# Six-axis TIG welding robot with its own stand and work table

**Who and why**
- Small metal shops that weld batches of frames and brackets by hand and can't find enough welders.
- They want one unit that is set down, plugged in and taught.

**Volume and cost**
- 200 a year.
- Factory cost aim: US$9,500, without cabinet, pendant and welding source.

**Performance**
- Reach: 1,400 mm nominal, from the base axis to the wrist centre, to the nearest 10 mm.
- Payload: 6 kg, torch and mount included, with its centre up to 200 mm ahead of the tool face and 100 mm off its axis.
- Speed: at least 150 deg/s on the three main axes and 300 deg/s on the wrist axes.
- Base turn: at least 300 degrees.
- Repeatability: ±0.1 mm.
- The torch can stand upright anywhere over the table, on work up to 200 mm high.

**Size**
- Table at least 400 x 400 mm, 650 to 850 mm high.
- Stand within 1,650 x 700 mm on the floor; floor anchors are allowed.
- Complete unit under 400 kg.

**Must fit**
- 250 A TIG torch: 32 mm barrel, 20 mm cable.
- 1.2 mm filler wire from an ISO 544 S300 spool with up to 5 kg of wire, carried on the robot and fed to the arc.
- Single-phase 220 V supply, at most 6 kW for the robot.

**Safety and surroundings**
- Welding shop: spatter, grinding dust, stray welding current. The torch and wire must be electrically separate from the arm.
- The arm holds its position when power fails, and knows it when power returns.
- A knock on the torch stops the robot.
- The three main axes are caught at the ends of travel, even if the control fails.
- The three main axes can be regreased without being taken apart.

The designer's answer:

## What the table and the torch ask of the arm

The hardest point is the table's far corner. The table is 460 x 470 mm, its centre 945 mm ahead of the base axis, so the corner lies 1,198 mm out. The arc's foot is 622 mm ahead of the wrist centre and 60 mm to its side. With the shoulder 100 mm forward and 1,035 mm above the floor, and 200 mm of work on a table 735 mm high:

- across: 1,198 - 100 + 60 = 1,158 mm
- up: 735 + 200 + 622 - 1,035 = 522 mm
- shoulder to wrist centre: √(1,158² + 522²) = 1,270 mm

A lower arm of 570 mm and a forearm of 705 mm, offset 185 mm, give 570 + √(705² + 185²) = 1,299 mm. With the shoulder's 100 mm, the reach is 1,399 mm.

## Keeping the middle of the joints free

Filler wire and leads must follow six axes. This settles most of the layout.

| Choice | Taken | Alternative, and why it loses |
|---|---|---|
| Base drive | Hollow reducer, motor beside it | A motor on the axis blocks the way of 16 leads, which then need an outside loop for 330 degrees |
| Main reducers | Cycloidal | A planetary gearhead with 3 arcmin of play moves the wrist 1,400 x 0.00087 = 1.2 mm |
| Shoulder | No balancer | It adds cost, and the drive carries the arm without it |
| Wrist motors | In the forearm, with belts | Motors behind the elbow need nested shafts, which fill the bore that the wire needs |
| Link bodies | Sand castings | At an assumed $30,000 a die, 200 pieces carry $150 each in the first year |

The cost aim also limits hollow reducers to J1, J4 and J6. At J2 and J3 the leads pass outside, so compact solid units do.

## What each axis needs and gets

Link masses are estimates: 20 kg for the lower arm and 55 kg beyond the elbow axis, payload included.

| Axis | Motor, total ratio | Rated / peak, N m | Static need, N m |
|---|---|---|---|
| J1 | 1.5 kW, 77:1 | 440 / 1,200 | none from gravity |
| J2 | 1.8 kW, 101:1 | 690 / 1,850 | 217 + 55 x 9.81 x 0.57 + 20 x 9.81 x 0.285 = 580 |
| J3 | 750 W, 137:1 | 245 / 612 | about 217, estimated at full stretch |
| J4 | 400 W, 82:1 | 75 / 216 | 25 + 17 x 9.81 x 0.05 = 33 |
| J5 | 200 W, 80:1 | 29 / 56 | 6 x 9.81 x 0.374 + 3 = 25 |
| J6 | 200 W, 48:1 | 15 / 27 | 6 x 9.81 x 0.1 = 6 |

J3 has 28 N m in hand. Each kilogram at mid-forearm, 0.5 m out, takes 4.9 N m, so six more kilograms use it up. The forearm is therefore aluminium.

J2's twelve M10 output screws hold by friction: 12 x 22 kN x 0.15 x 0.0535 m = 2,120 N m at an assumed preload, above the peak of 1,850. But each head then presses 22,000 / 106 = 208 MPa on cast A356, which yields at about 165 even in temper T6, so washers wider than the heads, and wider counterbores to take them, must be added before release, here and under J3's M10 heads.

## A wrist with wire through it

The forearm ends in a fork. A 12 mm conduit passes the 30 mm bore of the J4 tube, crosses the fork in a free bow, and enters the 17 mm bore of the J6 tube. To keep that line open, J6 is driven from the side: a belt, a cross shaft on the J5 axis, mitre gears and a spur pair. J5 turns this train too, so the J6 motor has to make up for J5.

A 16 mm phenolic insulator separates torch from flange. Its two sets of screws lie on the same circle but 30 degrees apart, so no screw bridges it. The wire feeder stands on a 10 mm phenolic plate with insulating bushes. A collision sensor between the tool flange and the torch opens the stop circuit.

## Leads that bend, and leads that twist

Each lead up the arm runs unbroken from its module in a base socket to its own plug or earth terminal. Sixteen rise through the 40 mm J1 tube. Eleven pass a closed 62 x 20 mm tunnel in the lower arm, which also makes the waist a box and stiffens it in torsion. A hose loop of 370 mm serves J3, which takes up at most 320. Five leads go on through J4, which twists them between two clips.

The torch cable is too thick for this way. It hangs over a mast on the elbow and ends in a loop on the floor, which J1 draws out.

## Stops and stand

J1's lug swings a block into one of two polyurethane pads. A full-speed J1 crash at full stretch still puts an estimated 3,700 N m on a reducer good for about 2,450, which must then be inspected. J1's stop therefore misses its need. Before release the pads must be made to give way further, within the 30 degrees that J1 has beyond the brief, so that the load stays below 2,450 N m. Still to be worked out are the pads' size and hardness, the wider recess that they need in the base, and a tooth that holds the lug to the end of a longer swing. The model doesn't have this change yet: it still shows the pads that overload the reducer. J2 has two buffers on a 92 mm lever: at peak torque, 1,850 / 0.092 = 20.1 kN on 1,963 mm², or 10 MPa. J3 has one pin with a polyurethane bush for both ends. The blow at full speed is left out here; its load on both stops and their reducers must be worked out.

The unit's own weight resists tipping over the skid's side with only 335 x 9.81 x 0.3 = 986 N m, less than J2's peak, which a jam can call up at any speed. Four M16 floor anchors are therefore needed before the drives are switched on, for teaching too.

## Pieces at 200 a year

| Pieces | Material | Process and what it asks |
|---|---|---|
| Base; turret | Cast iron; ductile iron | Sand-cast, milled; 1.2 degrees draft, 3 mm stock on machined faces |
| Lower arm, elbow housing, forearm, side covers | Aluminium A356 | Sand-cast, milled; both J5 seats of the forearm are finished in one holding |
| Wrist housing | Aluminium 6061-T6 | Milled from a 152 x 110 x 108 mm block, which saves a pattern |
| Gears and pinions | 42CrMo4 | Turned, hobbed, teeth induction-hardened, seats ground |
| Cross shaft, trunnion, spacers, J1 tube | Steel C45 | Turned |
| Rings, driven pulleys, adapter, spindle | Aluminium 6061-T6 | Turned |
| Tool flange | Stainless 304 | Turned, drilled |
| J4 and J6 cable tubes | Acetal | Turned |
| Insulator, feeder plate | Phenolic laminate | Turned; milled |
| Skid, column, table, lifting brackets, mast | Steel S235 | Sawn or cut, welded; top plate faced from 20 to 18 mm after welding |
| Spool bracket | Steel S235 | Laser-cut, bent |
| Spool cover | ABS | Vacuum-formed, 4 degrees draft |
| Wire guide; its tip | Copper; stainless 304 | Bent tube |

Motors, reducers, bearings, belts, mitre gears, plugs, feeder, sensor and torch are bought.

## Building and servicing it

1. Weld the stand and face the pedestal's top.
2. Join J1 reducer, turret and base; bolt the base down and fit the J1 motor.
3. Add the J2 drive, lower arm, elbow, forearm and wrist in turn.
4. Lay in the bench-tested harness from the elbow.
5. Plug in and fit the wrist motors, then their belts; their plates slide on slots to tension them.
6. Add spool, feeder, mast and torch.

J1 to J3 each have a grease inlet on the motor side and an outlet on the output side.

## Check against the brief

| Target | Verdict |
|---|---|
| Reach 1,400 mm | Met: 1,399, to the nearest 10 |
| Payload 6 kg | Within rated torque by estimate; to be tested. J3 is tightest |
| Speeds | Met as rated: main axes 175 or more, wrist axes 330 or more |
| Base turn | Met: 330 degrees |
| Upright torch over the table | Met: 1,270 of 1,299 mm |
| Repeatability | To be tested; 1 arcmin of lost motion at J1 would be 0.4 mm, twice the band of 0.2 mm, so points must be taught and run with J1 coming from the same side |
| Table, stand | Met: 460 x 470 at 735 mm; 1,475 x 600 mm |
| Mass | 335 kg by estimate; to be weighed |
| Torch and spool fit | Met: 32 mm clamp, 20 mm grommets, 50 mm spindle |
| Wire feed | To be tested; near the ends of J5 the conduit bends too tightly to feed, so the angles at which it feeds must be found and the control held to them |
| Supply | To be tested with the cabinet; 220 V motors, 4.85 kW rated output in all, before losses and peaks; the drives' limits must keep the draw within 6 kW |
| Electrical separation | To be tested; at the spool, only a plastic spool body keeps the wire off the aluminium spindle, which must be turned thinner to take an insulating sleeve, and get insulating washers |
| Power failure | Six brakes; absolute encoders with two backup cells; to be tested |
| Torch knock | To be tested |
| Spatter, grinding dust | Not shown; the J4 belt cover leaves a 4 mm gap round its tube, and the conduit lies bare in the fork. Both need a guard, then a test |
| End stops | Missed at J1, whose stop overloads its reducer; J2 and J3 have theirs, whose full-speed loads are neither worked out nor tested yet |
| Regreasing | Met for J1 to J3 |
| Cost | Not costed; all pieces must be priced before release; sand castings, stock sections and solid reducers at J2 and J3 serve it |

Trade-offs I accept:

- The wrist axes have software limits only.
- The torch boot meets the fork beyond about J5 -123 when J6 lies between -145 and -75; the control must be set to bar that corner, in teaching too.
- Changing the J4 belt means drawing back the wrist leads and the conduit.
- Table and robot share one steel skid, so a bad return clamp can send welding current into the protective earth. I accept this only with a cut-out, which the cabinet has yet to get: a Hall sensor round the earth lead of its supply that stops the welding source.
- The tool face has its own 76 mm screw circle, so other tools need an adapter.

design.py (build123d, millimetres) builds the pieces and their assembly, and ends with product, the parts list, where each made piece names the folder of its shop programs. Its other words: bodies: what moves as one, the first standing still; joins: how the copies of a body hold; joints: a tree, each at 0 in the pose drawn; after: joints that move first; holds_by: the pair that keeps a setting, or hand, or load; couples: gears, screws, belts and cables; springs: their two ends; cables: drawn only; order: each copy with the way it comes from, and how far; show: about six seconds of the product at work; comes_out: pulls right out; yearly: how many are made in a year; spec: the ratings, loads, sizes and flows of such a product; drives: what moves each axis; tools: tool points with their payload; unit: two parts of one bought reducer or screw. Part 1 of 5:

FILE: design.py
"""Six-axis arc welding robot (1,400 mm reach, 6 kg) with TIG torch, on a skid with pedestal and work table.

Each link is drawn in its own frame: the arm reaches toward -x, and the shoulder, elbow and wrist axes run along y.
Turned pieces are drawn along z, at the distance along their axis at which they sit in the link.
"""
import math
from functools import cache
from typing import NamedTuple

from build123d import *


# ---------------------------------------------------------------- axes
FOOT_Z = 565  # top of the pedestal
SHOULDER_OUT, SHOULDER_UP = 100, 470
ARM_LENGTH = 570
ELBOW_OFFSET = 185
FOREARM_LENGTH = 705
FLANGE_OUT = 160
POSE = dict(J1=-4, J2=-3.5, J3=-26.5, J4=0, J5=-56, J6=0)  # from the home pose
RANGE = dict(J1=(-165, 165), J2=(-135, 75), J3=(-83, 170), J4=(-150, 150), J5=(-130, 105), J6=(-220, 220))

# ---------------------------------------------------------------- shop standards
PITCH = {3: 0.5, 4: 0.7, 5: 0.8, 6: 1, 8: 1.25, 10: 1.5, 12: 1.75, 14: 2, 16: 2}
CLEAR = {3: 3.4, 4: 4.5, 5: 5.5, 6: 6.6, 8: 9, 10: 11, 12: 13.5, 14: 15.5, 16: 18}
SINK = {4: 8, 5: 10, 6: 11, 8: 15, 10: 18, 12: 20, 14: 24, 16: 32}  # counterbores and spot faces
WASHER = {4: (4.3, 9, 0.8), 5: (5.3, 10, 1)}  # ISO 7089: bore, outside, thickness; one lies under every head on a slot
FIT = 0.05  # play of a pilot in its seat
PRESS, TIGHT, SNUG, SQUEEZE = 0.01, 0.05, 0.08, 0.5  # interference: in a bearing's inner ring or on a ground pin, on a tube of steel, of acetal, on a rubber bush
LEAD, CENTRE_D = 0.5, 3  # lead-in chamfers; centre holes
STOCK = 3  # on a casting's machined faces
DRAFT = 1.2
PIN_D, PIN_DEEP = 4, 4  # the dowels of wrist and tool
DIAMOND_SHANK_D, DIAMOND_SHANK_L, DIAMOND_LAND, DIAMOND_WAIST = 6, 9, 1.6, 6.4  # the DIN 6321 C diamond pins of J1 and J2
ZERO_D = 5  # every axis has two holes or notches in which one pin or key lies at its zero
OVERRUN = 2  # the hard stops of J2 and J3 are met so many degrees past the range


def ring(pcd, count, start=0, centre=(0, 0)):
    turns = [math.radians(start + 360 * k / count) for k in range(count)]
    return [(centre[0] + pcd / 2 * math.cos(t), centre[1] + pcd / 2 * math.sin(t)) for t in turns]


def grid(across, up, centre=(0, 0)):
    return [(centre[0] + a * across / 2, centre[1] + b * up / 2) for a, b in ((-1, -1), (1, -1), (1, 1), (-1, 1))]


def slanted(origin, angle, along, across=0):
    c, s = math.cos(math.radians(angle)), math.sin(math.radians(angle))
    return origin[0] + along * c - across * s, origin[1] + along * s + across * c


# ---------------------------------------------------------------- stand
SKID_FRONT, SKID_REAR, SKID_WIDTH = -1175, 300, 600
CHANNEL_W, CHANNEL_H, CHANNEL_WALL = 150, 60, 6
CROSS_X = (SKID_FRONT + CHANNEL_W / 2, -250, SKID_REAR - CHANNEL_W / 2)
RAIL_Y = (SKID_WIDTH - CHANNEL_W) / 2
TABLE_X, TABLE_L, TABLE_W, TABLE_Z, TABLE_T = -945, 460, 470, 735, 6
LEG, LEG_WALL = 40, 3
PLATE_T, PLATE_L, PLATE_W, TOP_PLATE = 15, 560, 530, 300
TOP_BLANK_T, TOP_PLATE_T, TOP_RAW = 20, 18, 140  # the top plate is faced after welding, but for its middle, under the base's hollow
TOP_VENTS = grid(110, 110)  # they also hold it on the mill
COLUMN, COLUMN_WALL, COLUMN_R = 200, 6, 18
ANCHORS = grid(490, 2 * RAIL_Y)  # for M16 floor anchors, which the stand needs at full speed
ANCHOR_SLEEVE_D = 30
WORK_L, WORK_W, WORK_T, STACK_AT, SPARE_AT = 320, 100, 15, (-955, -65), (-910, 100)
EARTH_Y, PLUG_D = -25, 34

# ---------------------------------------------------------------- base (z from the foot)
FOOT, FOOT_T = 280, 26
FOOT_BOLTS = grid(236, 236)
FOOT_DOWELS = ([(-124, 75), (124, 75)], 10, 10)  # places, diameter and depth; they locate the robot on its pedestal
DRUM_D, DRUM_WAIST, DRUM_TOP, DRUM_WALL = 256, 236, 194, 10
J1_DECK, J1_SEAT, J1_RELIEF = 142, 164, 168
BOX_FRONT, BOX_REAR, BOX_W, BOX_LOW, BOX_TOP, NECK_W = 146, 225, 270, 30, 186, 170
BOX_MID = (BOX_LOW + BOX_TOP) / 2
PANEL_T = 4
PANEL_SCREWS = grid(BOX_W - 16, 120, (0, BOX_MID)) + grid(120, BOX_TOP - BOX_LOW - 14, (0, BOX_MID))
SOCKETS, SIGNAL, POWER = [(-42, 96), (42, 96)], 0, 1
SOCKET_SCREWS = [p for c in SOCKETS for p in grid(32, 83, c)]  # 10B bulkhead housing
MODULES, MODULE_W, MODULE_PITCH, MODULE_BACK, MODULE_FRONT = 8, 24, 6, 14, 20  # each lead ends in a module of its own, which clips into its socket
CODING_D, POWER_CODE, SIGNAL_CODE = 4, [(-13, -28), (-13, 28)], [(-13, 28), (13, 28)]  # coding pins
SPARE_GLAND, GLAND_HOLE = (98, 148), 16.5
BOARD_AT, BOARD_L, BOARD_W, BOARD_T, SPACER = (-93, BOX_MID), 110, 46, 1.6, 10
BOARD_HOLES = grid(BOARD_W - 10, BOARD_L - 10)
CELL_X, CELL_Y = 11, 18  # the cell holders' plus pins
CELL_PEGS = [(side * CELL_X + a, CELL_Y - b) for side in (-1, 1) for a, b in ((6, 2.75), (-6, 49.23))]
LIFT_Y, LIFT_W, LIFT_OUT, LIFT_T, LIFT_LOW, LIFT_SHELF, LIFT_TOP = 150, 132, 132, 8, 138, 168, 218
LIFT_SCREWS = grid(64, 30, (0, 164))
STOP_LUG_W, STOP_W, STOP_NOSE, STOP_TOOTH, STOP_TOP = 24, 28, 131, 154, 202  # the turret's lug meets the stop block's tooth 4 degrees past the range
STOP_PIVOT, STOP_HUB_D, STOP_LOW, STOP_FLOOR = (194, 0), 42, 148, 14  # the block swings between two pads
STOP_PAD_L, STOP_PAD_H, STOP_PAD_T, STOP_SWING = 42, 38, 56, 26  # a pad takes 70 J in 14 degrees, and 270 J in the whole swing
STOP_PAD_END = STOP_NOSE + 1 + STOP_PAD_L
J1_OUTLET_TURN, J1_OUTLET_R, J1_OUTLET_Z = 150, 32, 152  # old grease leaves from under the reducer
J1_ZERO_R = 134
DRAINS = ring(202, 8)  # they also hold the casting on the mill
DECK_HOLE, BASE_CLIP, BASE_HARNESS_Z = 44, (79, 0), 84
PE_AT, PE_FACE, PE_BOSS, PE_TERMINAL, PE_WASHER = (98, BOX_MID), 164, 22, 20, 0.6  # protective earth, inside the box
PE_SEAT = 2  # earth terminals lie on toothed washers, on flats that are milled so deep and masked for painting
CLIP_FOOT, CLIP_T = 30, 2  # from a harness clip's middle to its screw
LEAD_CLIP_D, LEAD_CLIP_HIGH = 15, 22  # the clips at both ends of the leads that J4 twists

# ---------------------------------------------------------------- turret (z from the foot)
SKIRT_D, SKIRT_LOW, DECK = 260, 208, 322
CEILING = 292
J1_MODULE, J1_GEAR_TEETH, J1_PINION_TEETH = 1.5, 118, 50
J1_MOTOR_AT = slanted((0, 0), -44, J1_MODULE * (J1_GEAR_TEETH + J1_PINION_TEETH) / 2)
J1_MESH = (268, 286)
GEAR_SEAT, CENTRE_SEAT = 262, 60 + PRESS
GEAR_SCREWS = ring(84, 6)
GEARBOX_LOW, GEARBOX_NEAR = 252, -157
PAD_HOLES = [(55, 281), (107, 281)]
SHOULDER = (-SHOULDER_OUT, SHOULDER_UP)
CHEEK_R, CHEEK_FAR, J2_MOTOR_Y = 107, 68, -12
LUG_Z, LUG_NEAR, LUG_FAR = 592, 18, 50
J2_STOP_ARM, J2_STOP_Y, BUFFER_D, BUFFER_H, BUFFER_STUD = 92, 97, 50, 25, 16  # the buffers' lever about the axis, and their sizes
BROW_D, BROW_FROM, BROW_FLOOR = 176, 67, -7  # recesses above and beside the J2 motor
J2_PLUGS = ring(148, 2, 0, SHOULDER)  # grease inlet and vent
TURRET_PLUGS = [(-62, -55), (0, -82), (-22, 80)]  # grease inlets and vent; they also hold the casting on the mill
TURRET_CLIP, TURRET_HARNESS_Z = (0, 100), 367
J1_TUBE_D, J1_TUBE_BORE, TUBE_SEAT_D, TUBE_SEAT = 45, 40, 48, 149

# ---------------------------------------------------------------- lower arm (z from the shoulder axis)
ARM_W, LOW_HUB_R, TOP_HUB_R = 126, 100, 80
ARM_FAR, ARM_PARTING, LOW_HUB_Y, TOP_HUB_Y, WAIST_Y = 160, 154, 71, 100, 113
LOW_WAIST, TOP_WAIST = (ARM_W / 2 + 140, 164, 139), (ARM_W / 2 + 120, 462, 119)  # the hollows that lead the flanks into the hubs
RIB, RIB_FLOOR, TRUSS_W, TRUSS_ENDS, TRUSS_BARS, TRUSS_CROSSES, TRUSS_FORK = 6, 128, 108, (138, 478), (160, 454), (232, 392), (352, 330)
EYE_Z, EYE_D, EYE_Y = 308, 25, 115
TRUSS_BOSSES, HUB_TAP = grid(96, 84, (0, EYE_Z)), (0, 489)
WAY_W, WAY_FLOOR, WAY_END = 68, 134, 492  # cable way
TUNNEL_ENDS, TUNNEL_W, TUNNEL_ROOF, TUNNEL_WINDOW = (205, 400), 62, 154, 34  # closed between its ends, it makes the arm a box
WAY_DRAINS = grid(40, 320, (0, 307))  # they hold the casting on the mill
HUB_FLOOR, CAP_FLOOR, CAP_PAD = 124, 152, 156
J2_OUTLET_Y, J2_SUMP_D = 102, 40  # old grease leaves J2 and J3 on their output side, through the hubs
CLAMP_Z, CLAMP_H, CLAMP_T = 330, 38, 12
WAY_COVER_W, WAY_COVER_L, WAY_COVER_T, WAY_TAP_X = 100, 72, 2, 42
WAY_SCREWS, WAY_TAPS = grid(2 * WAY_TAP_X, 54, (0, CLAMP_Z)), grid(2 * WAY_TAP_X, 210, (0, 295))
ARM_PE_AT = WAY_TAPS[1]
CLAMP_SCREWS = [(-WAY_TAP_X, CLAMP_Z), (WAY_TAP_X, CLAMP_Z)]
ARM_CLIP_X, ARM_CLIP_Z, ARM_CLIP_HIGH, HOSE_CLIP_Z, HOSE_CLIP_HIGH, HOSE_D = -20, 150, 17, 462, 21, 34

# ---------------------------------------------------------------- elbow (from the elbow axis)
J3_DRUM_R, J3_DRUM_FAR, J3_MOTOR_Y = 80, 97, -22
STRUT_NEAR, STRUT_FAR, SADDLE_FAR, SADDLE_Z = -24, 60, 42, 88
STRUT_SLOPE, STRUT_UNDER, STRUT_TAPS = 142, (-68, -40), (88, 178)  # the strut's underside, and holes for cable clips along it
STRUT_HOLE, STRUT_WEB, STRUT_HOLE_D, BUNDLE_D = (-120, 55), (-1, 6), 36, 27  # the harness passes through the strut's cover and web
STRUT_COVER_T, STRUT_COVER_SCREWS = 3, [(-218, 101), (-95, -2), (-85, 45)]
FITTING_KNEE, FITTING_BEND, FITTING_BEND_R, FITTING_TURN = 68, 30, 25, -25  # the angled fitting on the cover leads the hose away from the lower arm
STRUT_CLIP_SCREW, STRUT_CLIP_TURN = (-76, 75), -27
ELBOW_PE = (-72, 8)
J3_STOP = slanted((0, 0), 90 + sum(RANGE["J3"]) / 2, 112)  # one pin serves both ends of the range
STOP_BOSS_D, STOP_BOSS_Y, STOP_D, STOP_DEEP, STOP_L, STOP_HEAD, STOP_BUSH_D = 42, 94, 26, 24, 26, 4, 38
J3_PLUGS = ring(102, 4)[1:3]  # grease inlet and vent
J4_AXIS = (0, ELBOW_OFFSET)
J4_DRUM_D, J4_DRUM_REAR, J4_DRUM_FRONT = 172, 203, 245  # distances ahead of the elbow axis
J4_MOTOR_AT = (-79, ELBOW_OFFSET - 7)
J4_PLATE_REAR, J4_PLATE_FRONT = 160, 174
J4_PLATE_SCREWS = [(27, ELBOW_OFFSET + 34), (27, ELBOW_OFFSET - 34), (-38, ELBOW_OFFSET + 35), (-38, ELBOW_OFFSET - 40)]
J4_TAKE_UP, J4_WINDOW_D, J4_COVER_T, J4_CASE_HEADS = 2, 68, 1.5, 212
J4_COVER_SCREWS = [(-5, ELBOW_OFFSET + side * 42) for side in (-1, 1)]
J4_RING_REAR, NECK_REAR = 247, 284
J4_FLAT, J4_FLAT_L, J4_FLAT_TAPS = 82, 22, (-19, 19)  # the flat round the ring's zero notch
J4_RING_TAPS = (-13, 13)  # two more holes in its near flank, in degrees
NECK_SCREWS, NECK_DOWEL = ring(156, 8, 22.5), ([(78, 0)], 6, 8)
J4_TUBE_D, J4_TUBE_BORE, J4_TUBE_END, J4_COLLAR_END = 34, 30, J4_PLATE_REAR - 5, NECK_REAR + 6  # it stands out of the belt cover and guards the cables
FEEDER_SCREWS, FEEDER_BUSH_D = grid(96, 44, (-5, 9)), 8
FEEDER_PLATE_T, FEEDER_NEAR, FEEDER_FAR, FEEDER_MOTOR_AT = 10, -6, 24, (-5, 176)
FEEDER_MOTOR_SCREWS = ring(76, 3, 30, FEEDER_MOTOR_AT)
MAST_Y, MAST_D, MAST_L, MAST_LOW = 84, 20, 425, ELBOW_OFFSET - 45
MAST_SEAT, MAST_FOOT_T, MAST_SCREWS = 206, 12, [(56, ELBOW_OFFSET + side * 35) for side in (-1, 1)]
MAST_EYE_W, MAST_EYE_SCREWS = 56, (-20, 20)

# ---------------------------------------------------------------- forearm (from the J4 axis, above the elbow axis)
WRIST_CENTRE = (-FOREARM_LENGTH, 0)
COVER_TILT, COVER_L, NOSE_R, TAIL_R, COVER_T, COVER_H = -8, 362, 48, 52, 5, 16
SIDE_Y, SIDE_FLOOR, ROOM_Y, FORK_Y, FOREARM_WALL = 95, 72, 64, 58, 7
CROTCH_X, CROTCH_R, FOREARM_TOP, BACK_R = -544, 24, 46, 75
COVER_SCREWS = [(s, side * (NOSE_R - 5.5 + (TAIL_R - NOSE_R) * s / COVER_L)) for s in (45, 180, 315) for side in (-1, 1)] + [(COVER_L + TAIL_R - 5.5, 0)]
J5_MOTOR_S, J6_MOTOR_S, MOTOR_WINDOW = 260, 333, 64  # along the cover, from the wrist centre
MOTOR_PLATE_L, MOTOR_PLATE_W, MOTOR_PLATE_T = 94, 72, 5
MOTOR_PLATE_SCREWS = [(-39, 0), (39, -13), (39, 13)]
BELT_PITCH, BELT_W, BELT_T, BELT_AT = 5, 10, 1.7, 19  # HTD 5M belts, from the motor's face
GROOVE_W, GROOVE_DEEP, PITCH_LINE = 3.1, 2.16, 0.57  # HTD 5M
PULLEY_TEETH, J4_PULLEY_TEETH = 22, 36
FOREARM_CLIP_AT, FOREARM_CLIP_Z, FOREARM_CLIP_NUTS = (-369, -22), 36, (-11, 11)  # the lead clip hangs from a pad inside
FOREARM_CLIP_SCREWS = [(FOREARM_CLIP_AT[0] + x, FOREARM_CLIP_AT[1] - CLIP_FOOT) for x in FOREARM_CLIP_NUTS]
J5_ZERO_R = 45

# ---------------------------------------------------------------- wrist (distances ahead of the wrist centre)
WRIST_Y, WRIST_R, GAP_NEAR, GAP_FAR = 54, 38, -15, 32
HEAD_D, HEAD_NECK, HEAD_REAR, HEAD_FLOOR, HEAD_FRONT = 110, 66, 78, 88, 114
J6_TUBE_D, J6_TUBE_BORE, J6_TUBE_SEAT, J6_HUB, J6_HOLLOW = 20, 17, 21, 30, 21  # the size 20 hollow strain wave unit has a bore of 21
J6_RING_D, J6_RING_REAR, J6_RING_FRONT = 126, 112, 134
J6_PINION_TEETH, J6_GEAR_TEETH, MITRE_TEETH, J6_MESH = 26, 42, 22, (93, 103)  # module 1
J6_SHAFT_Y = -(J6_PINION_TEETH + J6_GEAR_TEETH) / 2
SPACER_SCREW = (-58, J6_SHAFT_Y)  # holds the pinion's bearings in, against the mitre gears' thrust
SPUR_PORT, MITRE_PORT = (-93, 0), (-6, -30)  # grease goes in at the spur gears, and out at the mitre gears
WRIST_SHAFT_D, MITRE_FRONT, MITRE_BACK, SHIM_T = 10, 8, 24, 1  # the shims set the mitre gears' mesh
TRUNNION_D, TRUNNION_END, TRUNNION_PILOT = 55, 80, 37  # the J5 output screws pass through the pilot's bore
PULLEY_LOW, PULLEY_TOP = TRUNNION_END + SHIM_T, SIDE_FLOOR + BELT_AT + BELT_W + 1.5
KEY_L, MITRE_KEY, PULLEY_KEY = 12, MITRE_FRONT + 2, PULLEY_LOW + 2  # where the keys begin
TRUNNION_SCREWS = ring(46, 4, 45)
CROSS_SEAL, CROSS_SEAL_AT, END_FLOAT = (14, 20, 3), 68, 0.1  # the lip seal on the cross spacer, and the play of the cross shaft along its axis
FORK_BEARING_Y, FORK_BEARING = 62, (TRUNNION_D, 72, 9)  # 6811, whose outer ring floats
FORK_SHOULDER_D, FORK_FLOAT = 68, 1  # a shoulder in the cheek keeps the 6811 on its seat; the J5 unit's seat is bored through it
FLANGE_D, TOOL_PILOT, TOOL_SCREWS = 100, 45, ring(76, 6)  # tool face: pilot 45 H7, six M4
ADAPTER_SCREWS = ring(76, 6, 30)  # between the tool screws, so that no metal bridges the insulator
TOOL_PIN, ADAPTER_PIN, SENSOR_PIN = ring(76, 1, 15), ring(76, 1, 195), ring(62, 1, 60)  # the insulator's two lie opposite each other
INSULATOR_END, ADAPTER_END, SENSOR_END, STUB_END, STUB_D, SPIGOT_D = 176, 197, 287, 330, 26, 50
PLUG_ROOM_D, SENSOR_PLUG_R = 39, 14.5  # the sensor's plug lies inside insulator and adapter
TORCH_OFFSET, TORCH_D, TORCH_TOP, TORCH_END, CUP_END, TORCH_TIP = 60, 32, 312, 483, 515, 618
TORCH_CLAMP_AT, TORCH_CLAMP_T, TORCH_CLAMP_H = 314, 15, 26
TORCH_CLAMP_SCREWS = (-21, 28, TORCH_OFFSET + 24)
TORCH_TURN = 200  # about the wrist's axis
LANCE_D, LANCE_END = 12, TORCH_TIP - 12
GUIDE_D, GUIDE_BORE, GUIDE_IN, GUIDE_CORNER, GUIDE_BEND, GUIDE_RUN, GUIDE_R = 10, 4, 32, (0, 344), 15, 106, 60
GUIDE_TURN, GUIDE_SCREW_Z = 54, 306
COLLET_D, COLLET_IN, COLLET_JAWS, COLLET_END = 12, 9, 22, 36  # from the guide's end
TIP_D, TIP_SLIDE, TIP_RUN, TIP_R = 8, 8, 148, 20  # the tip passes behind the lance, and turns in at 30 degrees to the work
ARC, NOZZLE_BACK, NOZZLE_L, NOZZLE_IN, NOZZLE_BORE = 4, 15, 21, 7, 1.4  # the wire is aimed at the arc's foot, from which the nozzle stands back

# ---------------------------------------------------------------- wire spool
SPOOL_PAD, SPOOL_PAD_Y, SPOOL_Y, SPOOL_BRACKET_T, SPOOL_BRACKET_W = (-20, 262), 142, 206, 6, 90  # bracket
SPOOL_AT = (-86, 462)
SPOOL_LEAN = math.degrees(math.atan2(SPOOL_AT[1] - SPOOL_PAD[1], SPOOL_AT[0] - SPOOL_PAD[0]))
SPOOL_REACH = math.dist(SPOOL_AT, SPOOL_PAD)
SPOOL_PAD_SCREWS = [(0, -24), (0, 24)]
SPINDLE_D, SPINDLE_PCD, SPINDLE_FLANGE, SPINDLE_END, SPINDLE_WEB, LIMITER_D = 50, 68, 10, 108, (56, 74), 12
SPINDLE_SCREWS = ring(SPINDLE_PCD, 4, 45)
SPOOL_BORE, SPOOL_W = 50.5, 103  # ISO 544 S300: bore 50.5 to 53, width 100 to 103
BRAKE_D, BRAKE_T, CUP_D, CUP_LOW, CUP_FLOOR, CUP_PIN = 80, 3, 34, 80, 84, [(11, 0)]
BRAKE_SPRING = dict(wire=1.4, outer=16, active_coils=5, free_length=38, fitted_length=22)  # 40 N, and 32 N on the narrowest spool
SHELL_R, SHELL_H, SHELL_T, SHELL_RIM, RIM_T, SHELL_DRAFT = 166, 64, 2, 13, 1.8, 4
SHELL_STRAY = 0.4  # a formed wall may be so much thicker; hinge and gland stand on the thickest
RIM_NOTCH_W, RIM_NOTCH_DEEP = 12.5, 9  # the clip's web lies in it, and keeps the lid in line with the back
CHUTE_FRONT, CHUTE_REAR, CHUTE_TOP, CHUTE_R, CHUTE_ROOT = 98, 186, 148, 20, (140, -20)
CHUTE_CORNER = (CHUTE_REAR - CHUTE_R, CHUTE_TOP - CHUTE_R)
SHELL_BEADS = (55, 84, 110, 134)
HINGE_DOWN, HINGE_L, HINGE_OUT, HINGE_T, HINGE_RIVET_Z = 45, 60, 20, 2, 19  # on the chute's rear wall
RIVET_GRIP = HINGE_T + SHELL_T + SHELL_STRAY
CONDUIT_HOLE = (142, 22)
TORCH_CABLE_D, CONDUIT_D = 20, 8
SLACK_AT, SLACK_D = (30, 600), 410  # the torch cable, 5 m long, lies in one loop behind the pedestal, which J1 draws out
CLAMP_HOLES, GROMMET_WALL = [(5, TORCH_CABLE_D), (28, CONDUIT_D)], 2


# ---------------------------------------------------------------- bought drives: catalogue sizes
class Servo(NamedTuple):
    frame: float
    flange: float
    body: float
    cap: float
    length: float
    pilot: float
    pcd: float
    screw: int
    shaft: float
    out: float
    key: float


SERVO_130 = Servo(130, 14, 128, 84, 176, 110, 145, 8, 22, 55, 6)
SERVO_80 = Servo(80, 9, 124, 70, 162, 70, 90, 6, 19, 35, 6)
SERVO_400 = Servo(60, 7, 128, 52, 158, 50, 70, 5, 14, 30, 5)
SERVO_200 = Servo(60, 7, 92, 44, 124, 50, 70, 5, 14, 30, 5)
FLAT_POWER, FLAT_ENCODER, FLAT_PAIR = (14, 18), (12, 16), (7, 11)  # flat latching plugs; they pass every opening on the harness' way
FLAT_HIGH, FLAT_WALL, FLAT_BARB = 8, 1, 0.4


class Keyed(NamedTuple):
    shaft: float
    key: float


J4_KEYED, WRIST_KEYED, J6_KEYED = Keyed(45, 3), Keyed(WRIST_SHAFT_D, 3), Keyed(J6_HUB, 3)


class Reducer(NamedTuple):
    """Levels run along the joint's axis, in the frame of the link that holds the case."""

    pilot: float
    flange: float
    rear: float  # end of the rear pilot
    seat: float  # the flange lies from seat to top
    top: float
    nose: float  # end of the case
    face: float  # output face
    output: float
    case_screws: list
    output_screws: list
    dowel: tuple = ()  # its place, diameter and depth


J1_UNIT = Reducer(182, 222, 232, SKIRT_LOW, 186, J1_RELIEF + 2, J1_SEAT, 150, ring(208, 8, 22.5), ring(120, 6), ([(0, 60)], 8, 10))
J2_UNIT = Reducer(160, 189, 14, 36, 58, 86, 92, 135, ring(174, 16), ring(107, 12, 15), ([(-54, 0)], 8, 10))
J3_UNIT = Reducer(113, 133, 58, 72, 91, 114, 120, 94, ring(123, 16), [p for a in (-35, 0, 35) for p in ring(68, 2, 90 + a)], ([(34, 0)], 6, 8))
J4_UNIT = Reducer(110, 142, 216, 225, 245, 245, 268, 105, ring(132, 6), ring(88, 8, 22.5))
J5_UNIT = Reducer(63, 79, 81, SIDE_FLOOR, 80, 58, 50, 48, ring(71, 6), ring(27, 6), ([(0, 19.5)], PIN_D, PIN_DEEP))
J6_UNIT = Reducer(62, 90, 115, 121, J6_RING_FRONT, J6_RING_FRONT, 149, 70, ring(82, 6, 30), ring(58, 6, 30), ([(29, 0)], PIN_D, PIN_DEEP))
LARGE_SEAL, SMALL_SEAL, SEAL_CORD, SEAL_GROOVE = 80, 40, 2, 1.6  # O-rings on the output faces, inside the screws
RATIO = dict(J1=32.54, J2=101, J3=137, J4=50, J5=80, J6=30)

# ---------------------------------------------------------------- modelling vocabulary
FEATURES = []  # the machined features of the piece that was built last; its program is written from them
PLANES = {"X": Plane.YZ, "Y": Plane.XZ, "Z": Plane.XY}
ORIGIN = [(0, 0)]


def toward(way):
    return Vector(*(int(way[0] + "1") * (way[1] == k) for k in "XYZ"))


def point(way, level, a, b):
    return Vector({"X": (level, a, b), "Y": (a, level, b), "Z": (a, b, level)}[way[-1]])


def spots(way, level, points):
    """Places on the face at that level which looks along way; points are the piece's other two coordinates."""
    return [Plane(point(way, level, *p), z_dir=toward(way)).location for p in points]


def outline(*circles, inset=0):
    """The face inside a band laid anticlockwise round circles (a, b, r). A negative r is a hollow."""
    circles = [(Vector(a, b), r - inset) for a, b, r in circles]
    if len(circles) == 1:
        return Face(Wire.make_circle(circles[0][1], Plane(circles[0][0])))
    turns = [math.atan2((q - p).Y, (q - p).X) - math.acos((r - s) / (q - p).length) for (p, r), (q, s) in zip(circles, circles[1:] + circles[:1])]
    on = lambda k, t: circles[k][0] + Vector(math.cos(t), math.sin(t)) * circles[k][1]
    edges = []
    for k, (_, r) in enumerate(circles):
        sweep = (turns[k] - turns[k - 1]) % math.tau - math.tau * (r < 0)
        edges.append(Edge.make_three_point_arc(on(k, turns[k - 1]), on(k, turns[k - 1] + sweep / 2), on(k, turns[k])))
        edges.append(Edge.make_line(on(k, turns[k]), on((k + 1) % len(circles), turns[k])))
    return Face(Wire(edges))


def disc(d, centre=(0, 0)):
    return outline((*centre, d / 2))


def oblong(a0, a1, b0, b1, r):
    return outline((a0 + r, b0 + r, r), (a1 - r, b0 + r, r), (a1 - r, b1 - r, r), (a0 + r, b1 - r, r))


def polygon(*points):
    return Face(Wire.make_polygon([Vector(*p) for p in points]))


def prism(axis, start, end, face):
    """The face, drawn in the piece's other two coordinates, swept along the axis."""
    return Solid.extrude(Pos(point(axis, start, 0, 0)) * (PLANES[axis[-1]] * face), point(axis, end - start, 0, 0))


def drafted(face, start, end, edge=0, corner=0, draft=DRAFT):
    """The face, drawn in x and z, drawn out along y with draft; corner rounds its far upright edges, edge the others."""
    with BuildPart() as block:
        extrude(face, abs(end - start), dir=(0, 0, 1), taper=draft)
        if corner:
            fillet(block.edges().group_by(Axis.Z)[-1].filter_by(Axis.Y), corner)
            fillet([e for e in block.edges() if e.center().Z > 1 and abs(e.center().Y - face.center().Y) > face.bounding_box().size.Y / 2 - 5], edge)
        elif edge:
            fillet(block.faces().sort_by(Axis.Z)[-1].edges(), edge)
    solid = Plane.XZ * block.solid()
    return Pos(0, start, 0) * (solid if end < start else solid.mirror(Plane.XZ))


def slab(face, near, far, edge=0, corner=0):
    """Both halves of a cast body whose parting is y = 0."""
    return drafted(face, 0, near, edge, corner).fuse(drafted(face, 0, far, edge, corner))


def rectangle(a0, a1, b0, b1):
    return polygon(*grid(a1 - a0, b1 - b0, ((a0 + a1) / 2, (b0 + b1) / 2)))


def spun(points, radii=()):
    """A solid of revolution about z through points (r, z); radii: (index, radius) rounds a corner."""
    face = polygon(*points)
    for k, r in radii:
        face = face.fillet_2d(r, [face.vertices().sort_by_distance((*points[k], 0))[0]])
    return Solid.revolve(Plane.XZ * face, 360, Axis.Z)


def stepped(start, steps, sign, edge):
    """One side of a turned profile from (diameter, up to z) steps, its proud corners chamfered. sign: 1 outside, -1 inside."""
    points, z = [], start
    for k, (d, to) in enumerate(steps):
        for other, level, way in ((steps[k - 1][0] if k else None, z, 1), (steps[k + 1][0] if k + 1 < len(steps) else None, to, -1)):
            c = edge * bool(d) if other is None else max(min(edge, sign * (d - other) / 5), 0) * bool(d)
            c, long = (abs(d - other) / 2, 1) if c and other and abs(d - other) < 1.5 else (c, c)  # a slight step is a lead-in cone
            points += [(d / 2 - sign * c, level), (d / 2, level + way * long)][::way] if c else [(d / 2, level)]
        z = to
    return [p for k, p in enumerate(points) if not k or math.dist(p, points[k - 1]) > 1e-6]


def turned(start, outside, inside=None, edge=LEAD):
    """Revolves a stepped profile about z."""
    outer, inner = stepped(start, outside, 1, edge), stepped(start, inside or [(0, outside[-1][1])], -1, edge)
    FEATURES.append(dict(kind="turn", outer=outer, inner=inner))
    with BuildSketch(Plane.XZ) as profile:
        Polygon(*outer, *inner[::-1], align=None)
    revolve(profile.sketch, Axis.Z)


def sunk(way, level, points, profile):
    """Takes a round tool's shape, (r, height above the face), out of the piece at each point."""
    with Locations(*spots(way, level, points)):
        add(spun([(0, profile[0][1]), *profile] + [(0, profile[-1][1])] * bool(profile[-1][0])), mode=Mode.SUBTRACT)


def drilled(way, level, points, d, depth):
    """Through holes."""
    FEATURES.append(dict(kind="drill", way=way, level=level, points=points, d=d, depth=depth))
    sunk(way, level, points, [(d / 2, 0), (d / 2, -depth)])


def counterbored(way, floor, points, d, depth):
    """Flat-bottomed seats for screw heads."""
    FEATURES.append(dict(kind="sink", way=way, level=floor, points=points, d=d, depth=depth))
    sunk(way, floor, points, [(d / 2, depth), (d / 2, 0)])


def centred(way, level):
    """The hole for the tailstock's centre."""
    sunk(way, level, ORIGIN, [(CENTRE_D / 2, 0), (0, -CENTRE_D / 2)])


def blind_thread(size, depth, length=0):
    core, floor = (size - PITCH[size]) / 2, length or depth + 2 * PITCH[size]
    return [(size / 2, -depth), (core, -depth), (core, -floor), (0, -floor - core * math.tan(math.radians(20)))]


def tapped(way, level, points, size, depth, through=False):
    """Metric coarse threads; a blind one is drilled two pitches deeper."""
    FEATURES.append(dict(kind="tap", way=way, level=level, points=points, d=size, depth=depth, through=through))
    sunk(way, level, points, [(size / 2, 0), *blind_thread(size, depth)[: 1 if through else None]])


def reamed(way, level, points, d, depth):
    """Blind dowel holes; the drill goes 2 deeper."""
    FEATURES.append(dict(kind="ream", way=way, level=level, points=points, d=d, depth=depth))
    core = d / 2 - 0.1
    sunk(way, level, points, [(d / 2, 0), (d / 2, -depth), (core, -depth), (core, -depth - 2), (0, -depth - 2 - core * math.tan(math.radians(20)))])


def jig_tapped(places, size, depth):
    """Blind threads that stand at a slant, each along its place's z."""
    FEATURES.append(dict(kind="jig", places=places, d=size, depth=depth))
    with Locations(*places):
        add(spun([(0, 3), (size / 2, 3), *blind_thread(size, depth)]), mode=Mode.SUBTRACT)


def gallery(place, size, length):
    """A grease passage along the place's z, tapped at its mouth for a plug."""
    FEATURES.append(dict(kind="gallery", places=[place], d=size, depth=size + 4, length=length))
    with Locations(place):
        add(spun([(0, 1), (size / 2, 1), *blind_thread(size, size + 4, length)]), mode=Mode.SUBTRACT)


def funnel(place, d, mouth):
    """A countersink on a bore that is there already."""
    FEATURES.append(dict(kind="funnel", places=[place], d=d, depth=mouth / 2, mouth=mouth))
    with Locations(place):
        add(spun([(0, 1), (mouth / 2 + 1, 1), (0, -mouth / 2)]), mode=Mode.SUBTRACT)


def jig_drilled(places, d, depth):
    """Through holes that stand at a slant, each along its place's z."""
    FEATURES.append(dict(kind="slant", places=places, d=d, depth=depth))
    with Locations(*places):
        add(spun([(0, 1), (d / 2, 1), (d / 2, -depth), (0, -depth)]), mode=Mode.SUBTRACT)


def lined(way, floor, d, depth, centre):
    """A seat that is roughed from its own side, and finished through the seat opposite, in line with it."""
    FEATURES.append(dict(kind="line", way=way, level=floor, points=[centre], d=d, depth=depth))
    sunk(way, floor, [centre], [(d / 2, depth), (d / 2, 0)])


def bored(way, floor, d, depth, centre=(0, 0), cored=0, seat=False, lead=0):
    """A round recess from its floor outward. cored: the hole that is there already; seat: it locates something; lead: its mouth's chamfer."""
    FEATURES.append(dict(kind="bore", way=way, level=floor, points=[centre], d=d, depth=depth, cored=cored, seat=seat, lead=lead))
    sunk(way, floor, [centre], [(d / 2 + lead, depth), (d / 2, depth - lead), (d / 2, 0)][not lead :] if lead else [(d / 2, depth), (d / 2, 0)])


def led_in(way, level, d, centre=(0, 0)):
    """The chamfer of a seat that is bored from the other side."""
    FEATURES.append(dict(kind="lead", way=way, level=level, points=[centre], d=d, depth=20, lead=LEAD))
    sunk(way, level, [centre], [(d / 2 + LEAD, 0), (d / 2, -LEAD)])


def milled(way, floor, face, depth, tool=20, keep=None, open_sides=False):
    """Clears the face's area from floor outward. keep: what stays standing within it; open_sides: the cutter may run past its edge."""
    FEATURES.append(dict(kind="face" if open_sides else "pocket", way=way, level=floor, face=face, depth=depth, tool=tool, keep=keep))
    for area in (face - keep if keep else face).faces():
        add(prism(way, floor, floor + depth * int(way[0] + "1"), area), mode=Mode.SUBTRACT)


def faced(way, level, face, depth=STOCK + 3):
    milled(way, level, face, depth, open_sides=True)


def zero_notch(way, level, centre, turn, inner, outer, deep=4):
    """A radial notch in the face at that level."""
    milled(way, level - deep * int(way[0] + "1"), Pos(*centre) * Rot(0, 0, turn) * oblong(inner, outer, -ZERO_D / 2, ZERO_D / 2, 2.2), deep, tool=4)


def earth_seat(way, level, at, turn):
    """The bare flat under an earth terminal, and its thread."""
    milled(way, level, outline((*at, 7), (*slanted(at, turn, PE_TERMINAL + 2), 7)), PE_SEAT + 1, tool=12)
    tapped(way, level, [at], 5, 11)


def gear_outline(module, teeth, backlash, phase=0):
    """Involute teeth of 20 degrees, the first centred on the angle phase."""
    pitch, angle = module * teeth / 2, math.radians(20)
    base, tip, root = pitch * math.cos(angle), pitch + module, pitch - 1.25 * module
    involute = lambda t: math.tan(t) - t
    half = lambda r: math.degrees((math.pi * module / 2 - backlash) / 2 / pitch + involute(angle) - involute(math.acos(min(base / r, 1))))
    low, edges = max(base, root + 0.3 * module), []
    foot = min(half(low) + math.degrees(0.25 * module / root), 170 / teeth)
    for k in range(teeth):
        at = lambda r, a: Vector(*slanted((0, 0), phase + 360 * k / teeth + a, r))
        for s in (-1, 1):
            edges.append(Edge.make_line(at(root, s * foot), at(low, s * half(low))))
            edges.append(Edge.make_three_point_arc(*(at(r, s * half(r)) for r in (low, (low + tip) / 2, tip))))
        edges.append(Edge.make_three_point_arc(at(tip, -half(tip)), at(tip, 0), at(tip, half(tip))))
        edges.append(Edge.make_line(at(root, foot), at(root, 360 / teeth - foot)))
    return Face(Wire(edges))


def hobbed(module, teeth, start, end, backlash=0.08):
    FEATURES.append(dict(kind="hob", module=module, teeth=teeth, start=start, end=end, backlash=backlash))
    gaps = Face(disc(module * (teeth + 4)).outer_wire(), [gear_outline(module, teeth, backlash).outer_wire()])
    extrude(Pos(0, 0, start) * gaps, end - start, dir=(0, 0, 1), mode=Mode.SUBTRACT)


def pulley_d(teeth):
    return round(teeth * BELT_PITCH / math.pi - 2 * PITCH_LINE, 2)


def grooved(way, teeth, start, end):
    """A timing pulley's grooves, milled from the end that looks along way."""
    r, tip = GROOVE_W / 2, pulley_d(teeth) / 2
    FEATURES.append(dict(kind="grooves", way=way, level=start if way == "+Z" else end, depth=end - start, teeth=teeth, root=tip - GROOVE_DEEP, tip=tip, w=GROOVE_W))
    with PolarLocations(0, teeth):
        add(prism("Z", start, end, outline((tip - GROOVE_DEEP + r, 0, r), (tip + r, 0, r))), mode=Mode.SUBTRACT)


def key_top(hub):
    return hub.shaft / 2 + hub.key * 0.4


def keyway(hub, start, end):
    """DIN 6885, toward +x."""
    FEATURES.append(dict(kind="keyway", w=hub.key, to=key_top(hub) + 0.3, start=start, end=end))
    add(prism("Z", start, end, rectangle(0, key_top(hub) + 0.3, -hub.key / 2, hub.key / 2)), mode=Mode.SUBTRACT)


def key_outline(start):
    r = WRIST_KEYED.key / 2
    return outline((0, start + r, r), (0, start + KEY_L - r, r))


def key_seat(start):
    """In a wrist shaft, toward +x."""
    milled("+X", key_top(WRIST_KEYED) - WRIST_KEYED.key, key_outline(start), WRIST_KEYED.key, tool=2.5)


def plate(face, thickness):
    """A laser-cut blank."""
    FEATURES.append(dict(kind="blank", face=face, thickness=thickness))
    extrude(face, thickness, dir=(0, 0, 1))


def profiled(face, thickness, tool):
    """A blank whose outline is milled."""
    FEATURES.append(dict(kind="profile", face=face, thickness=thickness, tool=tool))
    extrude(face, thickness, dir=(0, 0, 1))


def bent_tube(points, d, bore, radius):
    """A tube along its corners."""
    FEATURES.append(dict(kind="bend", points=points, d=d, bore=bore, radius=radius))
    with BuildLine() as path:
        FilletPolyline(*points, radius=radius)
    with BuildSketch(Plane(path.line @ 0, z_dir=path.line % 0)) as section:
        Circle(d / 2)
        Circle(bore / 2, mode=Mode.SUBTRACT)
    sweep(section.sketch, path.line)


def pierced(face, points, d):
    return face.cut(*(disc(d, p) for p in points)).face()


def moved(points, by):
    return [(a + by[0], b + by[1]) for a, b in points]


def motor_holes(servo, centre=(0, 0)):
    return ring(servo.pcd, 4, 45, centre)


def on_cover(along, across=0):
    return slanted(WRIST_CENTRE, COVER_TILT, along, across)


# ================================================================ castings: each is a body, less its cored room, then machined
def base_body():
    with BuildPart() as body:
        r, waist = DRUM_D / 2, DRUM_WAIST / 2
        add(spun([(0, 10), (r + 4, 10), (r + 4, FOOT_T - 4), (waist, FOOT_T + 12), (waist, 108), (r, 138), (r, DRUM_TOP + 6), (0, DRUM_TOP + 6)], [(3, 20), (4, 40), (5, 30)]))
        add(slab(rectangle(-200, 200, 0, DRUM_TOP + 5), -150, 150), mode=Mode.INTERSECT)
        add(slab(rectangle(-FOOT / 2 - 2, FOOT / 2 + 2, -STOCK - 2, FOOT_T + 2), -FOOT / 2, FOOT / 2, 3, 22))  # foot
        add(slab(oblong(BOX_FRONT - 1, BOX_REAR + 5, BOX_LOW - 2, BOX_TOP + 2, 6), -BOX_W / 2, BOX_W / 2, 2.5))  # connector box
        add(slab(oblong(80, BOX_FRONT + 20, BOX_LOW - 8, BOX_TOP + 1, 6), -NECK_W / 2, NECK_W / 2, 3))
        add(slab(oblong(-52, 52, LIFT_LOW - 3, DRUM_TOP - 2, 12), -LIFT_Y - 2, LIFT_Y + 2, 2))  # pads for the lifting brackets
        fillet(body.edges(Select.NEW), 5)
    return body.solid()


def stop_recess(inset=0):
    """It fans out from the stop block's hub, and leaves the pads room to bulge."""
    r = 8.5
    corners = [(x, r - STOP_W / 2 - STOP_PAD_T, r) for x in (STOP_NOSE - 2 + r, STOP_PAD_END + 3 - r)]
    return outline(*corners, (*STOP_PIVOT, STOP_HUB_D / 2 + 1.5), *((x, -y, r) for x, y, r in corners[::-1]), inset=inset)

def base_room():
    inside = DRUM_WAIST / 2 - DRUM_WALL
    with BuildPart() as room:
        add(spun([(0, -45), (inside, -45), (inside, J1_DECK - 2), (20, J1_DECK - 2), (20, J1_RELIEF + STOCK), (inside + 8, J1_RELIEF + STOCK), (inside + 8, DRUM_TOP + 40), (0, DRUM_TOP + 40)], [(2, 2), (5, 4)]))
        add(prism("X", 60, BOX_FRONT + 20, oblong(-NECK_W / 2 + 10, NECK_W / 2 - 10, BOX_LOW + 14, J1_DECK - 10, 12)))
        add(prism("X", BOX_FRONT - 14, BOX_FRONT + 20, oblong(-NECK_W / 2 + 10, NECK_W / 2 - 10, BOX_LOW + 14, BOX_TOP - 13, 12)))
        add(prism("X", BOX_FRONT + 10, BOX_REAR + 45, oblong(-BOX_W / 2 + 14, BOX_W / 2 - 14, BOX_LOW + 13, BOX_TOP - 13, 8)))
        add(prism("X", BOX_FRONT, PE_FACE + 2, disc(PE_BOSS, PE_AT)), mode=Mode.SUBTRACT)
        add(prism("Z", STOP_LOW - STOP_FLOOR, BOX_TOP, stop_recess(-12)), mode=Mode.SUBTRACT)
        add(prism("Z", STOP_LOW - STOP_DEEP - 18, BOX_TOP, disc(STOP_BOSS_D + 4, STOP_PIVOT)), mode=Mode.SUBTRACT)  # boss for the stop block's pivot
    return room.solid()


J1_OUTLET = Rot(0, 0, J1_OUTLET_TURN) * spots("+X", DRUM_D / 2, [(0, J1_OUTLET_Z)])[0]


def make_base():
    with BuildPart() as base:
        add(base_body())
        add(base_room(), mode=Mode.SUBTRACT)
        faced("-Z", 0, rectangle(-FOOT / 2 - 4, FOOT / 2 + 4, -FOOT / 2 - 2, FOOT / 2 + 2))
        drilled("-Z", 0, FOOT_BOLTS, CLEAR[16], FOOT_T + 3)
        reamed("-Z", 0, *FOOT_DOWELS)
        counterbored("-Z", J1_DECK, J1_UNIT.output_screws, SINK[12], 4)
        bored("-Z", TUBE_SEAT, DECK_HOLE, TUBE_SEAT - J1_DECK + 3, cored=40)
        tapped("-Z", J1_DECK - 2, [(BASE_CLIP[0], CLIP_FOOT)], 6, 14)
        milled("+Z", DRUM_TOP, disc(DRUM_D + 6), 6, open_sides=True)
        bored("+Z", J1_RELIEF, J1_UNIT.pilot + 4, STOCK, cored=40)
        bored("+Z", J1_SEAT, J1_UNIT.output, J1_RELIEF - J1_SEAT, cored=40, seat=True, lead=LEAD)
        bored("+Z", TUBE_SEAT, TUBE_SEAT_D, J1_SEAT - TUBE_SEAT, cored=40, seat=True, lead=LEAD)
        drilled("+Z", J1_SEAT, J1_UNIT.output_screws, CLEAR[12], J1_SEAT - J1_DECK)
        drilled("+Z", J1_RELIEF + STOCK, DRAINS, 6, J1_RELIEF + STOCK - J1_DECK + 2)
        reamed("+Z", J1_SEAT, J1_UNIT.dowel[0], DIAMOND_SHANK_D, J1_UNIT.dowel[2])
        counterbored("+Z", FOOT_T - 2, FOOT_BOLTS, 28, 6)
        counterbored("+Z", J1_OUTLET_Z - 6, [slanted((0, 0), J1_OUTLET_TURN, J1_OUTLET_R)], 11, J1_SEAT - J1_OUTLET_Z + 6)
        gallery(J1_OUTLET, 12, DRUM_D / 2 - J1_OUTLET_R)
        milled("+Z", STOP_LOW, stop_recess(), BOX_TOP + 8 - STOP_LOW, tool=16)
        bored("+Z", STOP_LOW - STOP_DEEP, STOP_D, STOP_DEEP, STOP_PIVOT, seat=True, lead=LEAD)
        tapped("+Z", STOP_LOW - STOP_DEEP, [STOP_PIVOT], 10, 18, through=True)
        reamed("+Z", DRUM_TOP - 4, [(0, J1_ZERO_R)], ZERO_D, 11)
        faced("+X", BOX_REAR, rectangle(-BOX_W / 2 - 2, BOX_W / 2 + 2, BOX_LOW - 4, BOX_TOP + 4))
        tapped("+X", BOX_REAR, PANEL_SCREWS, 5, 11)
        counterbored("+X", PE_FACE, [PE_AT], PE_BOSS + 2, 3)
        tapped("+X", PE_FACE, [PE_AT], 5, 11)
        for way, y in (("-Y", -LIFT_Y), ("+Y", LIFT_Y)):
            faced(way, y, rectangle(-54, 54, LIFT_LOW - 4, DRUM_TOP), 3)
            tapped(way, y, LIFT_SCREWS, 8, 15)
    return base.part


def j2_stops():
    """Frames in the turret's x and z, on the faces of the two stop lugs; x points away from the lower arm's flank."""
    a, b, r = LOW_WAIST
    flank = math.degrees(math.atan2(b, a) - math.acos((LOW_HUB_R + 1 + r) / math.hypot(a, b)))
    reach = LOW_HUB_R + 1 - (ARM_PARTING - J2_STOP_Y) * math.tan(math.radians(DRAFT)) + BUFFER_H
    return [Pos(*SHOULDER) * Rot(0, 0, 90 - side * (90 - flank + OVERRUN) - end) * Pos(reach, side * J2_STOP_ARM) for side, end in zip((-1, 1), RANGE["J2"])]


def j2_buffer_places():
    return [Plane(point("Y", J2_STOP_Y, *tuple(lug.position)[:2]), z_dir=point("Y", 0, *tuple(-lug.x_axis.direction)[:2])).location for lug in j2_stops()]


def turret_body():
    x, z = SHOULDER
    with BuildPart() as body:
        add(spun([(0, SKIRT_LOW - 6), (SKIRT_D / 2, SKIRT_LOW - 6), (SKIRT_D / 2, DECK), (0, DECK + 5)], [(2, 14)]))  # skirt
        add(slab(rectangle(-200, 200, SKIRT_LOW - 4, DECK + 3), -150, 150), mode=Mode.INTERSECT)
        gearbox = rectangle(18, 162, GEARBOX_LOW - 2, DECK + 5)
        add(drafted(gearbox, 0, GEARBOX_NEAR, 6, 18))
        add(drafted(gearbox, 0, 22, 6, 18))
        add(drafted(outline((*PAD_HOLES[0], 24), (*PAD_HOLES[1], 24)), -100, GEARBOX_NEAR - 7, 3))
        fillet(body.edges(Select.NEW), 3)
        cheek = outline((x, z, CHEEK_R), (-200, 335, -60), (-122, 276, 18), (70, 300, 20), (92, 340, 16), (128, 468, -90))
        add(slab(cheek, -7, CHEEK_FAR, 6))
        add(drafted(outline((x, z, 96)), 0, J2_MOTOR_Y - STOCK, 6))  # motor boss
        fillet(body.edges(Select.NEW), 2)
        add(slab(outline((50, 320, 10), (146, 324, 10), (60, 412, 10)), -5, 20, 4))  # rib behind the J1 motor
        add(slab(oblong(x - 17, x + 17, z + 90, LUG_Z + 20, 6), -3, LUG_FAR, 2))  # lifting lug
        fillet(body.edges(Select.NEW), 5)
        add(slab(outline((-143, 195, 4), (-135, 195, 4), (-127, 205, -4), (-122, 232, 4), (-143, 234, 4)), -STOP_LUG_W / 2, STOP_LUG_W / 2, 2))  # J1 stop lug
        add(drafted(Pos(*SPOOL_PAD) * Rot(0, 0, SPOOL_LEAN) * oblong(-18, 18, -42, 42, 14), 80, SPOOL_PAD_Y + 2, 2))
        fillet(body.edges(Select.NEW), 5)
        add(drafted(oblong(-25, 25, SKIRT_LOW, SKIRT_LOW + 17, 5), 100, J1_ZERO_R + 2, 2))  # zero mark
        post = outline((1, -BUFFER_D / 2 + 2, 6), (24, -12, 8), (24, 12, 8), (1, BUFFER_D / 2 - 2, 6))
        add([slab(lug * post, -4, J2_STOP_Y + BUFFER_D / 2 + 3, 2) for lug in j2_stops()])  # J2 stop lugs
        brow = (disc(BROW_D) & rectangle(-BROW_D, BROW_D, BROW_FROM, BROW_D)).face()
        brow = brow.fillet_2d(3, brow.vertices().group_by(Axis.Y)[0])
        add([drafted(Pos(x, z) * Rot(0, 0, turn) * brow, J2_MOTOR_Y - STOCK - 1, BROW_FLOOR, draft=4) for turn in (-90, 0, 90)], mode=Mode.SUBTRACT)
        add(drafted(oblong(x - 10, x + 44, DECK + 24, z - BROW_FROM, 12), J2_MOTOR_Y - STOCK - 1, -2, draft=4), mode=Mode.SUBTRACT)  # recess below the J2 motor
        window = outline((-14, DECK + 27, 21), (22, DECK + 27, 21), (2, DECK + 48, 21))  # the harness leaves through it
        add([drafted(window, CHEEK_FAR + 1, 0), drafted(window, -8, 0, draft=10.2)], mode=Mode.SUBTRACT)
    return body.solid()


def turret_room():
    with BuildPart() as room:
        add(spun([(0, SKIRT_LOW - 45), (88, SKIRT_LOW - 45), (88, 236), (116, 246), (116, DECK - 13), (64, DECK - 13), (60, CEILING), (0, CEILING)], [(3, 8), (4, 10), (5, 6)]))
        add(prism("Z", GEAR_SEAT + 1, CEILING + 6, oblong(36, 150, -137, -10, 18)))
        add(prism("Z", GEAR_SEAT, DECK + 40, disc(92, J1_MOTOR_AT)))
    return room.solid()


def shoulder_room():
    return Pos(SHOULDER[0], 0, SHOULDER[1]) * Rot(-90, 0, 0) * spun([(0, -45), (52, -45), (52, J2_UNIT.rear + 1), (77, J2_UNIT.rear + 1), (77, J2_UNIT.seat + 3), (93, J2_UNIT.seat + 3), (93, CHEEK_FAR + 30), (0, CHEEK_FAR + 30)])


def make_turret():
    with BuildPart() as turret:
        add(turret_body())
        add([turret_room(), shoulder_room()], mode=Mode.SUBTRACT)
        bored("-Z", SKIRT_LOW, J1_UNIT.flange + 4, 18, cored=176)
        bored("-Z", 240, J1_UNIT.pilot, 240 - SKIRT_LOW, cored=176, seat=True, lead=1)
        bored("-Z", CEILING + 11, 78, 11, seat=True, lead=LEAD)  # bearing 6812, whose outer ring floats 1 below the floor
        bored("-Z", CEILING + 13, 73, 2)  # clears its inner ring by 3
        bored("-Z", CEILING + 20, 62, 7, seat=True, lead=LEAD)  # lip seal
        counterbored("-Z", DECK + 9, ORIGIN, TUBE_SEAT_D, DECK - CEILING - 11)
        tapped("-Z", SKIRT_LOW, J1_UNIT.case_screws, 8, 17)
        milled("+Z", DECK, oblong(12, 230, GEARBOX_NEAR - 70, -18, 25.5), 6, tool=50)
        milled("+Y", TURRET_CLIP[1] - 9, oblong(-CLIP_FOOT - 22, 16, DECK, DECK + 18, 8.5), 40, tool=16)  # the harness clip's seat
        tapped("+Z", DECK, moved([(-CLIP_FOOT, 0)], TURRET_CLIP), 6, 8)
        bored("+Z", DECK - 7, SERVO_130.pilot, 7, J1_MOTOR_AT, cored=92, seat=True, lead=LEAD)
        tapped("+Z", DECK, motor_holes(SERVO_130, J1_MOTOR_AT), 8, 15)
        bored("+Y", J2_UNIT.seat, J2_UNIT.flange + 2, CHEEK_FAR - J2_UNIT.seat, SHOULDER, cored=154)
        bored("+Y", J2_UNIT.rear - 2, J2_UNIT.pilot, J2_UNIT.seat - J2_UNIT.rear + 2, SHOULDER, cored=104, seat=True, lead=1)
        tapped("+Y", J2_UNIT.seat, moved(J2_UNIT.case_screws, SHOULDER), 8, 16)
        for lug in j2_stops():
            milled("+Y", CHEEK_FAR + 2, lug * oblong(-BUFFER_H - 1, 0, -BUFFER_D / 2 - 14, BUFFER_D / 2 + 14, 10.5), J2_STOP_Y + BUFFER_D / 2 + 3 - CHEEK_FAR)
        jig_tapped(j2_buffer_places(), 10, BUFFER_STUD + 3)
        zero_notch("+Y", J1_ZERO_R + 2.5, (0, SKIRT_LOW), 90, -4, 21, ZERO_D)
        reamed("+Y", LUG_FAR, [(SHOULDER[0], LUG_Z)], ZERO_D, 12)  # the pin comes through the thread
        faced("+Y", SPOOL_PAD_Y, Pos(*SPOOL_PAD) * Rot(0, 0, SPOOL_LEAN) * rectangle(-20, 20, -44, 44), 3)
        tapped("+Y", SPOOL_PAD_Y, [slanted(SPOOL_PAD, SPOOL_LEAN, *p) for p in SPOOL_PAD_SCREWS], 10, 18)
        milled("-Y", J2_MOTOR_Y, disc(220, SHOULDER), STOCK + 1)
        bored("+Y", J2_MOTOR_Y - 0.5, SERVO_130.pilot, J2_UNIT.rear - 1.5 - J2_MOTOR_Y, SHOULDER, cored=104, seat=True)  # in line with the reducer's seat
        led_in("-Y", J2_MOTOR_Y, SERVO_130.pilot, SHOULDER)
        tapped("-Y", J2_MOTOR_Y, motor_holes(SERVO_130, SHOULDER), 8, 15)
        tapped("-Y", BROW_FLOOR, J2_PLUGS, 8, J2_UNIT.rear - 2 - BROW_FLOOR, through=True)
        milled("-Y", LUG_NEAR, oblong(SHOULDER[0] - 32, SHOULDER[0] + 32, SHOULDER_UP + CHEEK_R + 0.5, LUG_Z + 34, 10.5), LUG_NEAR + 4)
        tapped("-Y", LUG_NEAR, [(SHOULDER[0], LUG_Z)], 10, 18)
        counterbored("-Y", GEARBOX_NEAR - 6, PAD_HOLES, 14, 2)
        tapped("-Y", GEARBOX_NEAR - 6, PAD_HOLES, 10, 16)
        tapped("+Z", DECK + 2.5, TURRET_PLUGS, 8, 15.5, through=True)
    return turret.part


def arm_bow(shift=0):
    """All that lies beyond the lower arm's bowed inner face."""
    low, top = LOW_HUB_Y - STOCK, TOP_HUB_Y - STOCK
    side = outline((low + 20, -140, 20), (240, -140, 20), (240, 720, 20), (top + 20, 720, 20), (top + 90, 492, 90), (WAIST_Y - 520, 345, -520), (low + 90, 104, 90))
    return prism("X", -150, 150, Pos(shift, 0) * side)


def truss_cells():
    """The pockets between the ribs of the truss."""
    w, g, h = TRUSS_W / 2, RIB / math.sqrt(2), RIB / 2
    (low, high), (low_bar, high_bar), (fork, ends) = TRUSS_CROSSES, TRUSS_BARS, TRUSS_FORK
    cells = [
        [(-w, low_bar + h), (w, low_bar + h), (w, low - g - w), (0, low - g), (-w, low - g - w)],
        [(0, low + g), (w, low + g + w), (w, ends - h), (0, fork - h), (-w, ends - h), (-w, low + g + w)],
        [(0, high + g), (w, high_bar - h), (-w, high_bar - h)],
    ]
    right = [[(g, low), (w, low - w + g), (w, low + w - g)], [(h, fork + h), (w, ends + h), (w, high + w - g), (h, high + h - g)]]
    cells += right + [[(-x, z) for x, z in cell[::-1]] for cell in right]
    return [face.fillet_2d(4.5, face.vertices()) for face in (polygon(*cell) for cell in cells)]


def lower_arm_body():
    waist = [(a, b, -r) for a, b, r in (LOW_WAIST, TOP_WAIST)]
    shape = outline((0, 0, LOW_HUB_R + 1), *waist, (0, ARM_LENGTH, TOP_HUB_R + 1), *((-a, b, r) for a, b, r in waist[::-1]))
    with BuildPart() as body:
        add(drafted(shape, ARM_PARTING, LOW_HUB_Y - 10))
        add(arm_bow(), mode=Mode.INTERSECT)
        add(drafted(shape, ARM_PARTING, ARM_FAR, 4.5))
        add(drafted(oblong(-TRUSS_W / 2 - 0.5, TRUSS_W / 2 + 0.5, TRUSS_ENDS[0] - 0.5, TRUSS_ENDS[1] + 0.5, 7), 60, 125, draft=0.6).cut(arm_bow(4)), mode=Mode.SUBTRACT)
        add([drafted(cell, 72, RIB_FLOOR, 2.5) for cell in truss_cells()], mode=Mode.SUBTRACT)
        add(drafted(oblong(-47, 47, EYE_Z - 47, EYE_Z + 47, 28), RIB_FLOOR + 1, EYE_Y, draft=60))  # the mound round the eye
        add([drafted(disc(15, boss), RIB_FLOOR + 1, EYE_Y + 4, 2) for boss in TRUSS_BOSSES])
        for ends, floor in (((TRUSS_ENDS[0], TRUSS_BARS[0] - RIB / 2), 116), ((TRUSS_BARS[1] + RIB / 2, TRUSS_ENDS[1]), RIB_FLOOR)):
            add(drafted(oblong(-TRUSS_W / 2, TRUSS_W / 2, *ends, 6), 72, floor, 2.5), mode=Mode.SUBTRACT)
        for unit, z in ((J2_UNIT, 0), (J3_UNIT, ARM_LENGTH)):  # the reducers' recesses, with stock
            add(drafted(disc(unit.pilot, (0, z)), 60, unit.nose - 1, 4), mode=Mode.SUBTRACT)
        add(drafted(oblong(70, TOP_HUB_R + 5, ARM_LENGTH - 24, ARM_LENGTH + 24, 4), ARM_PARTING, TOP_HUB_Y + 6, 2))  # zero mark
    return body.solid()
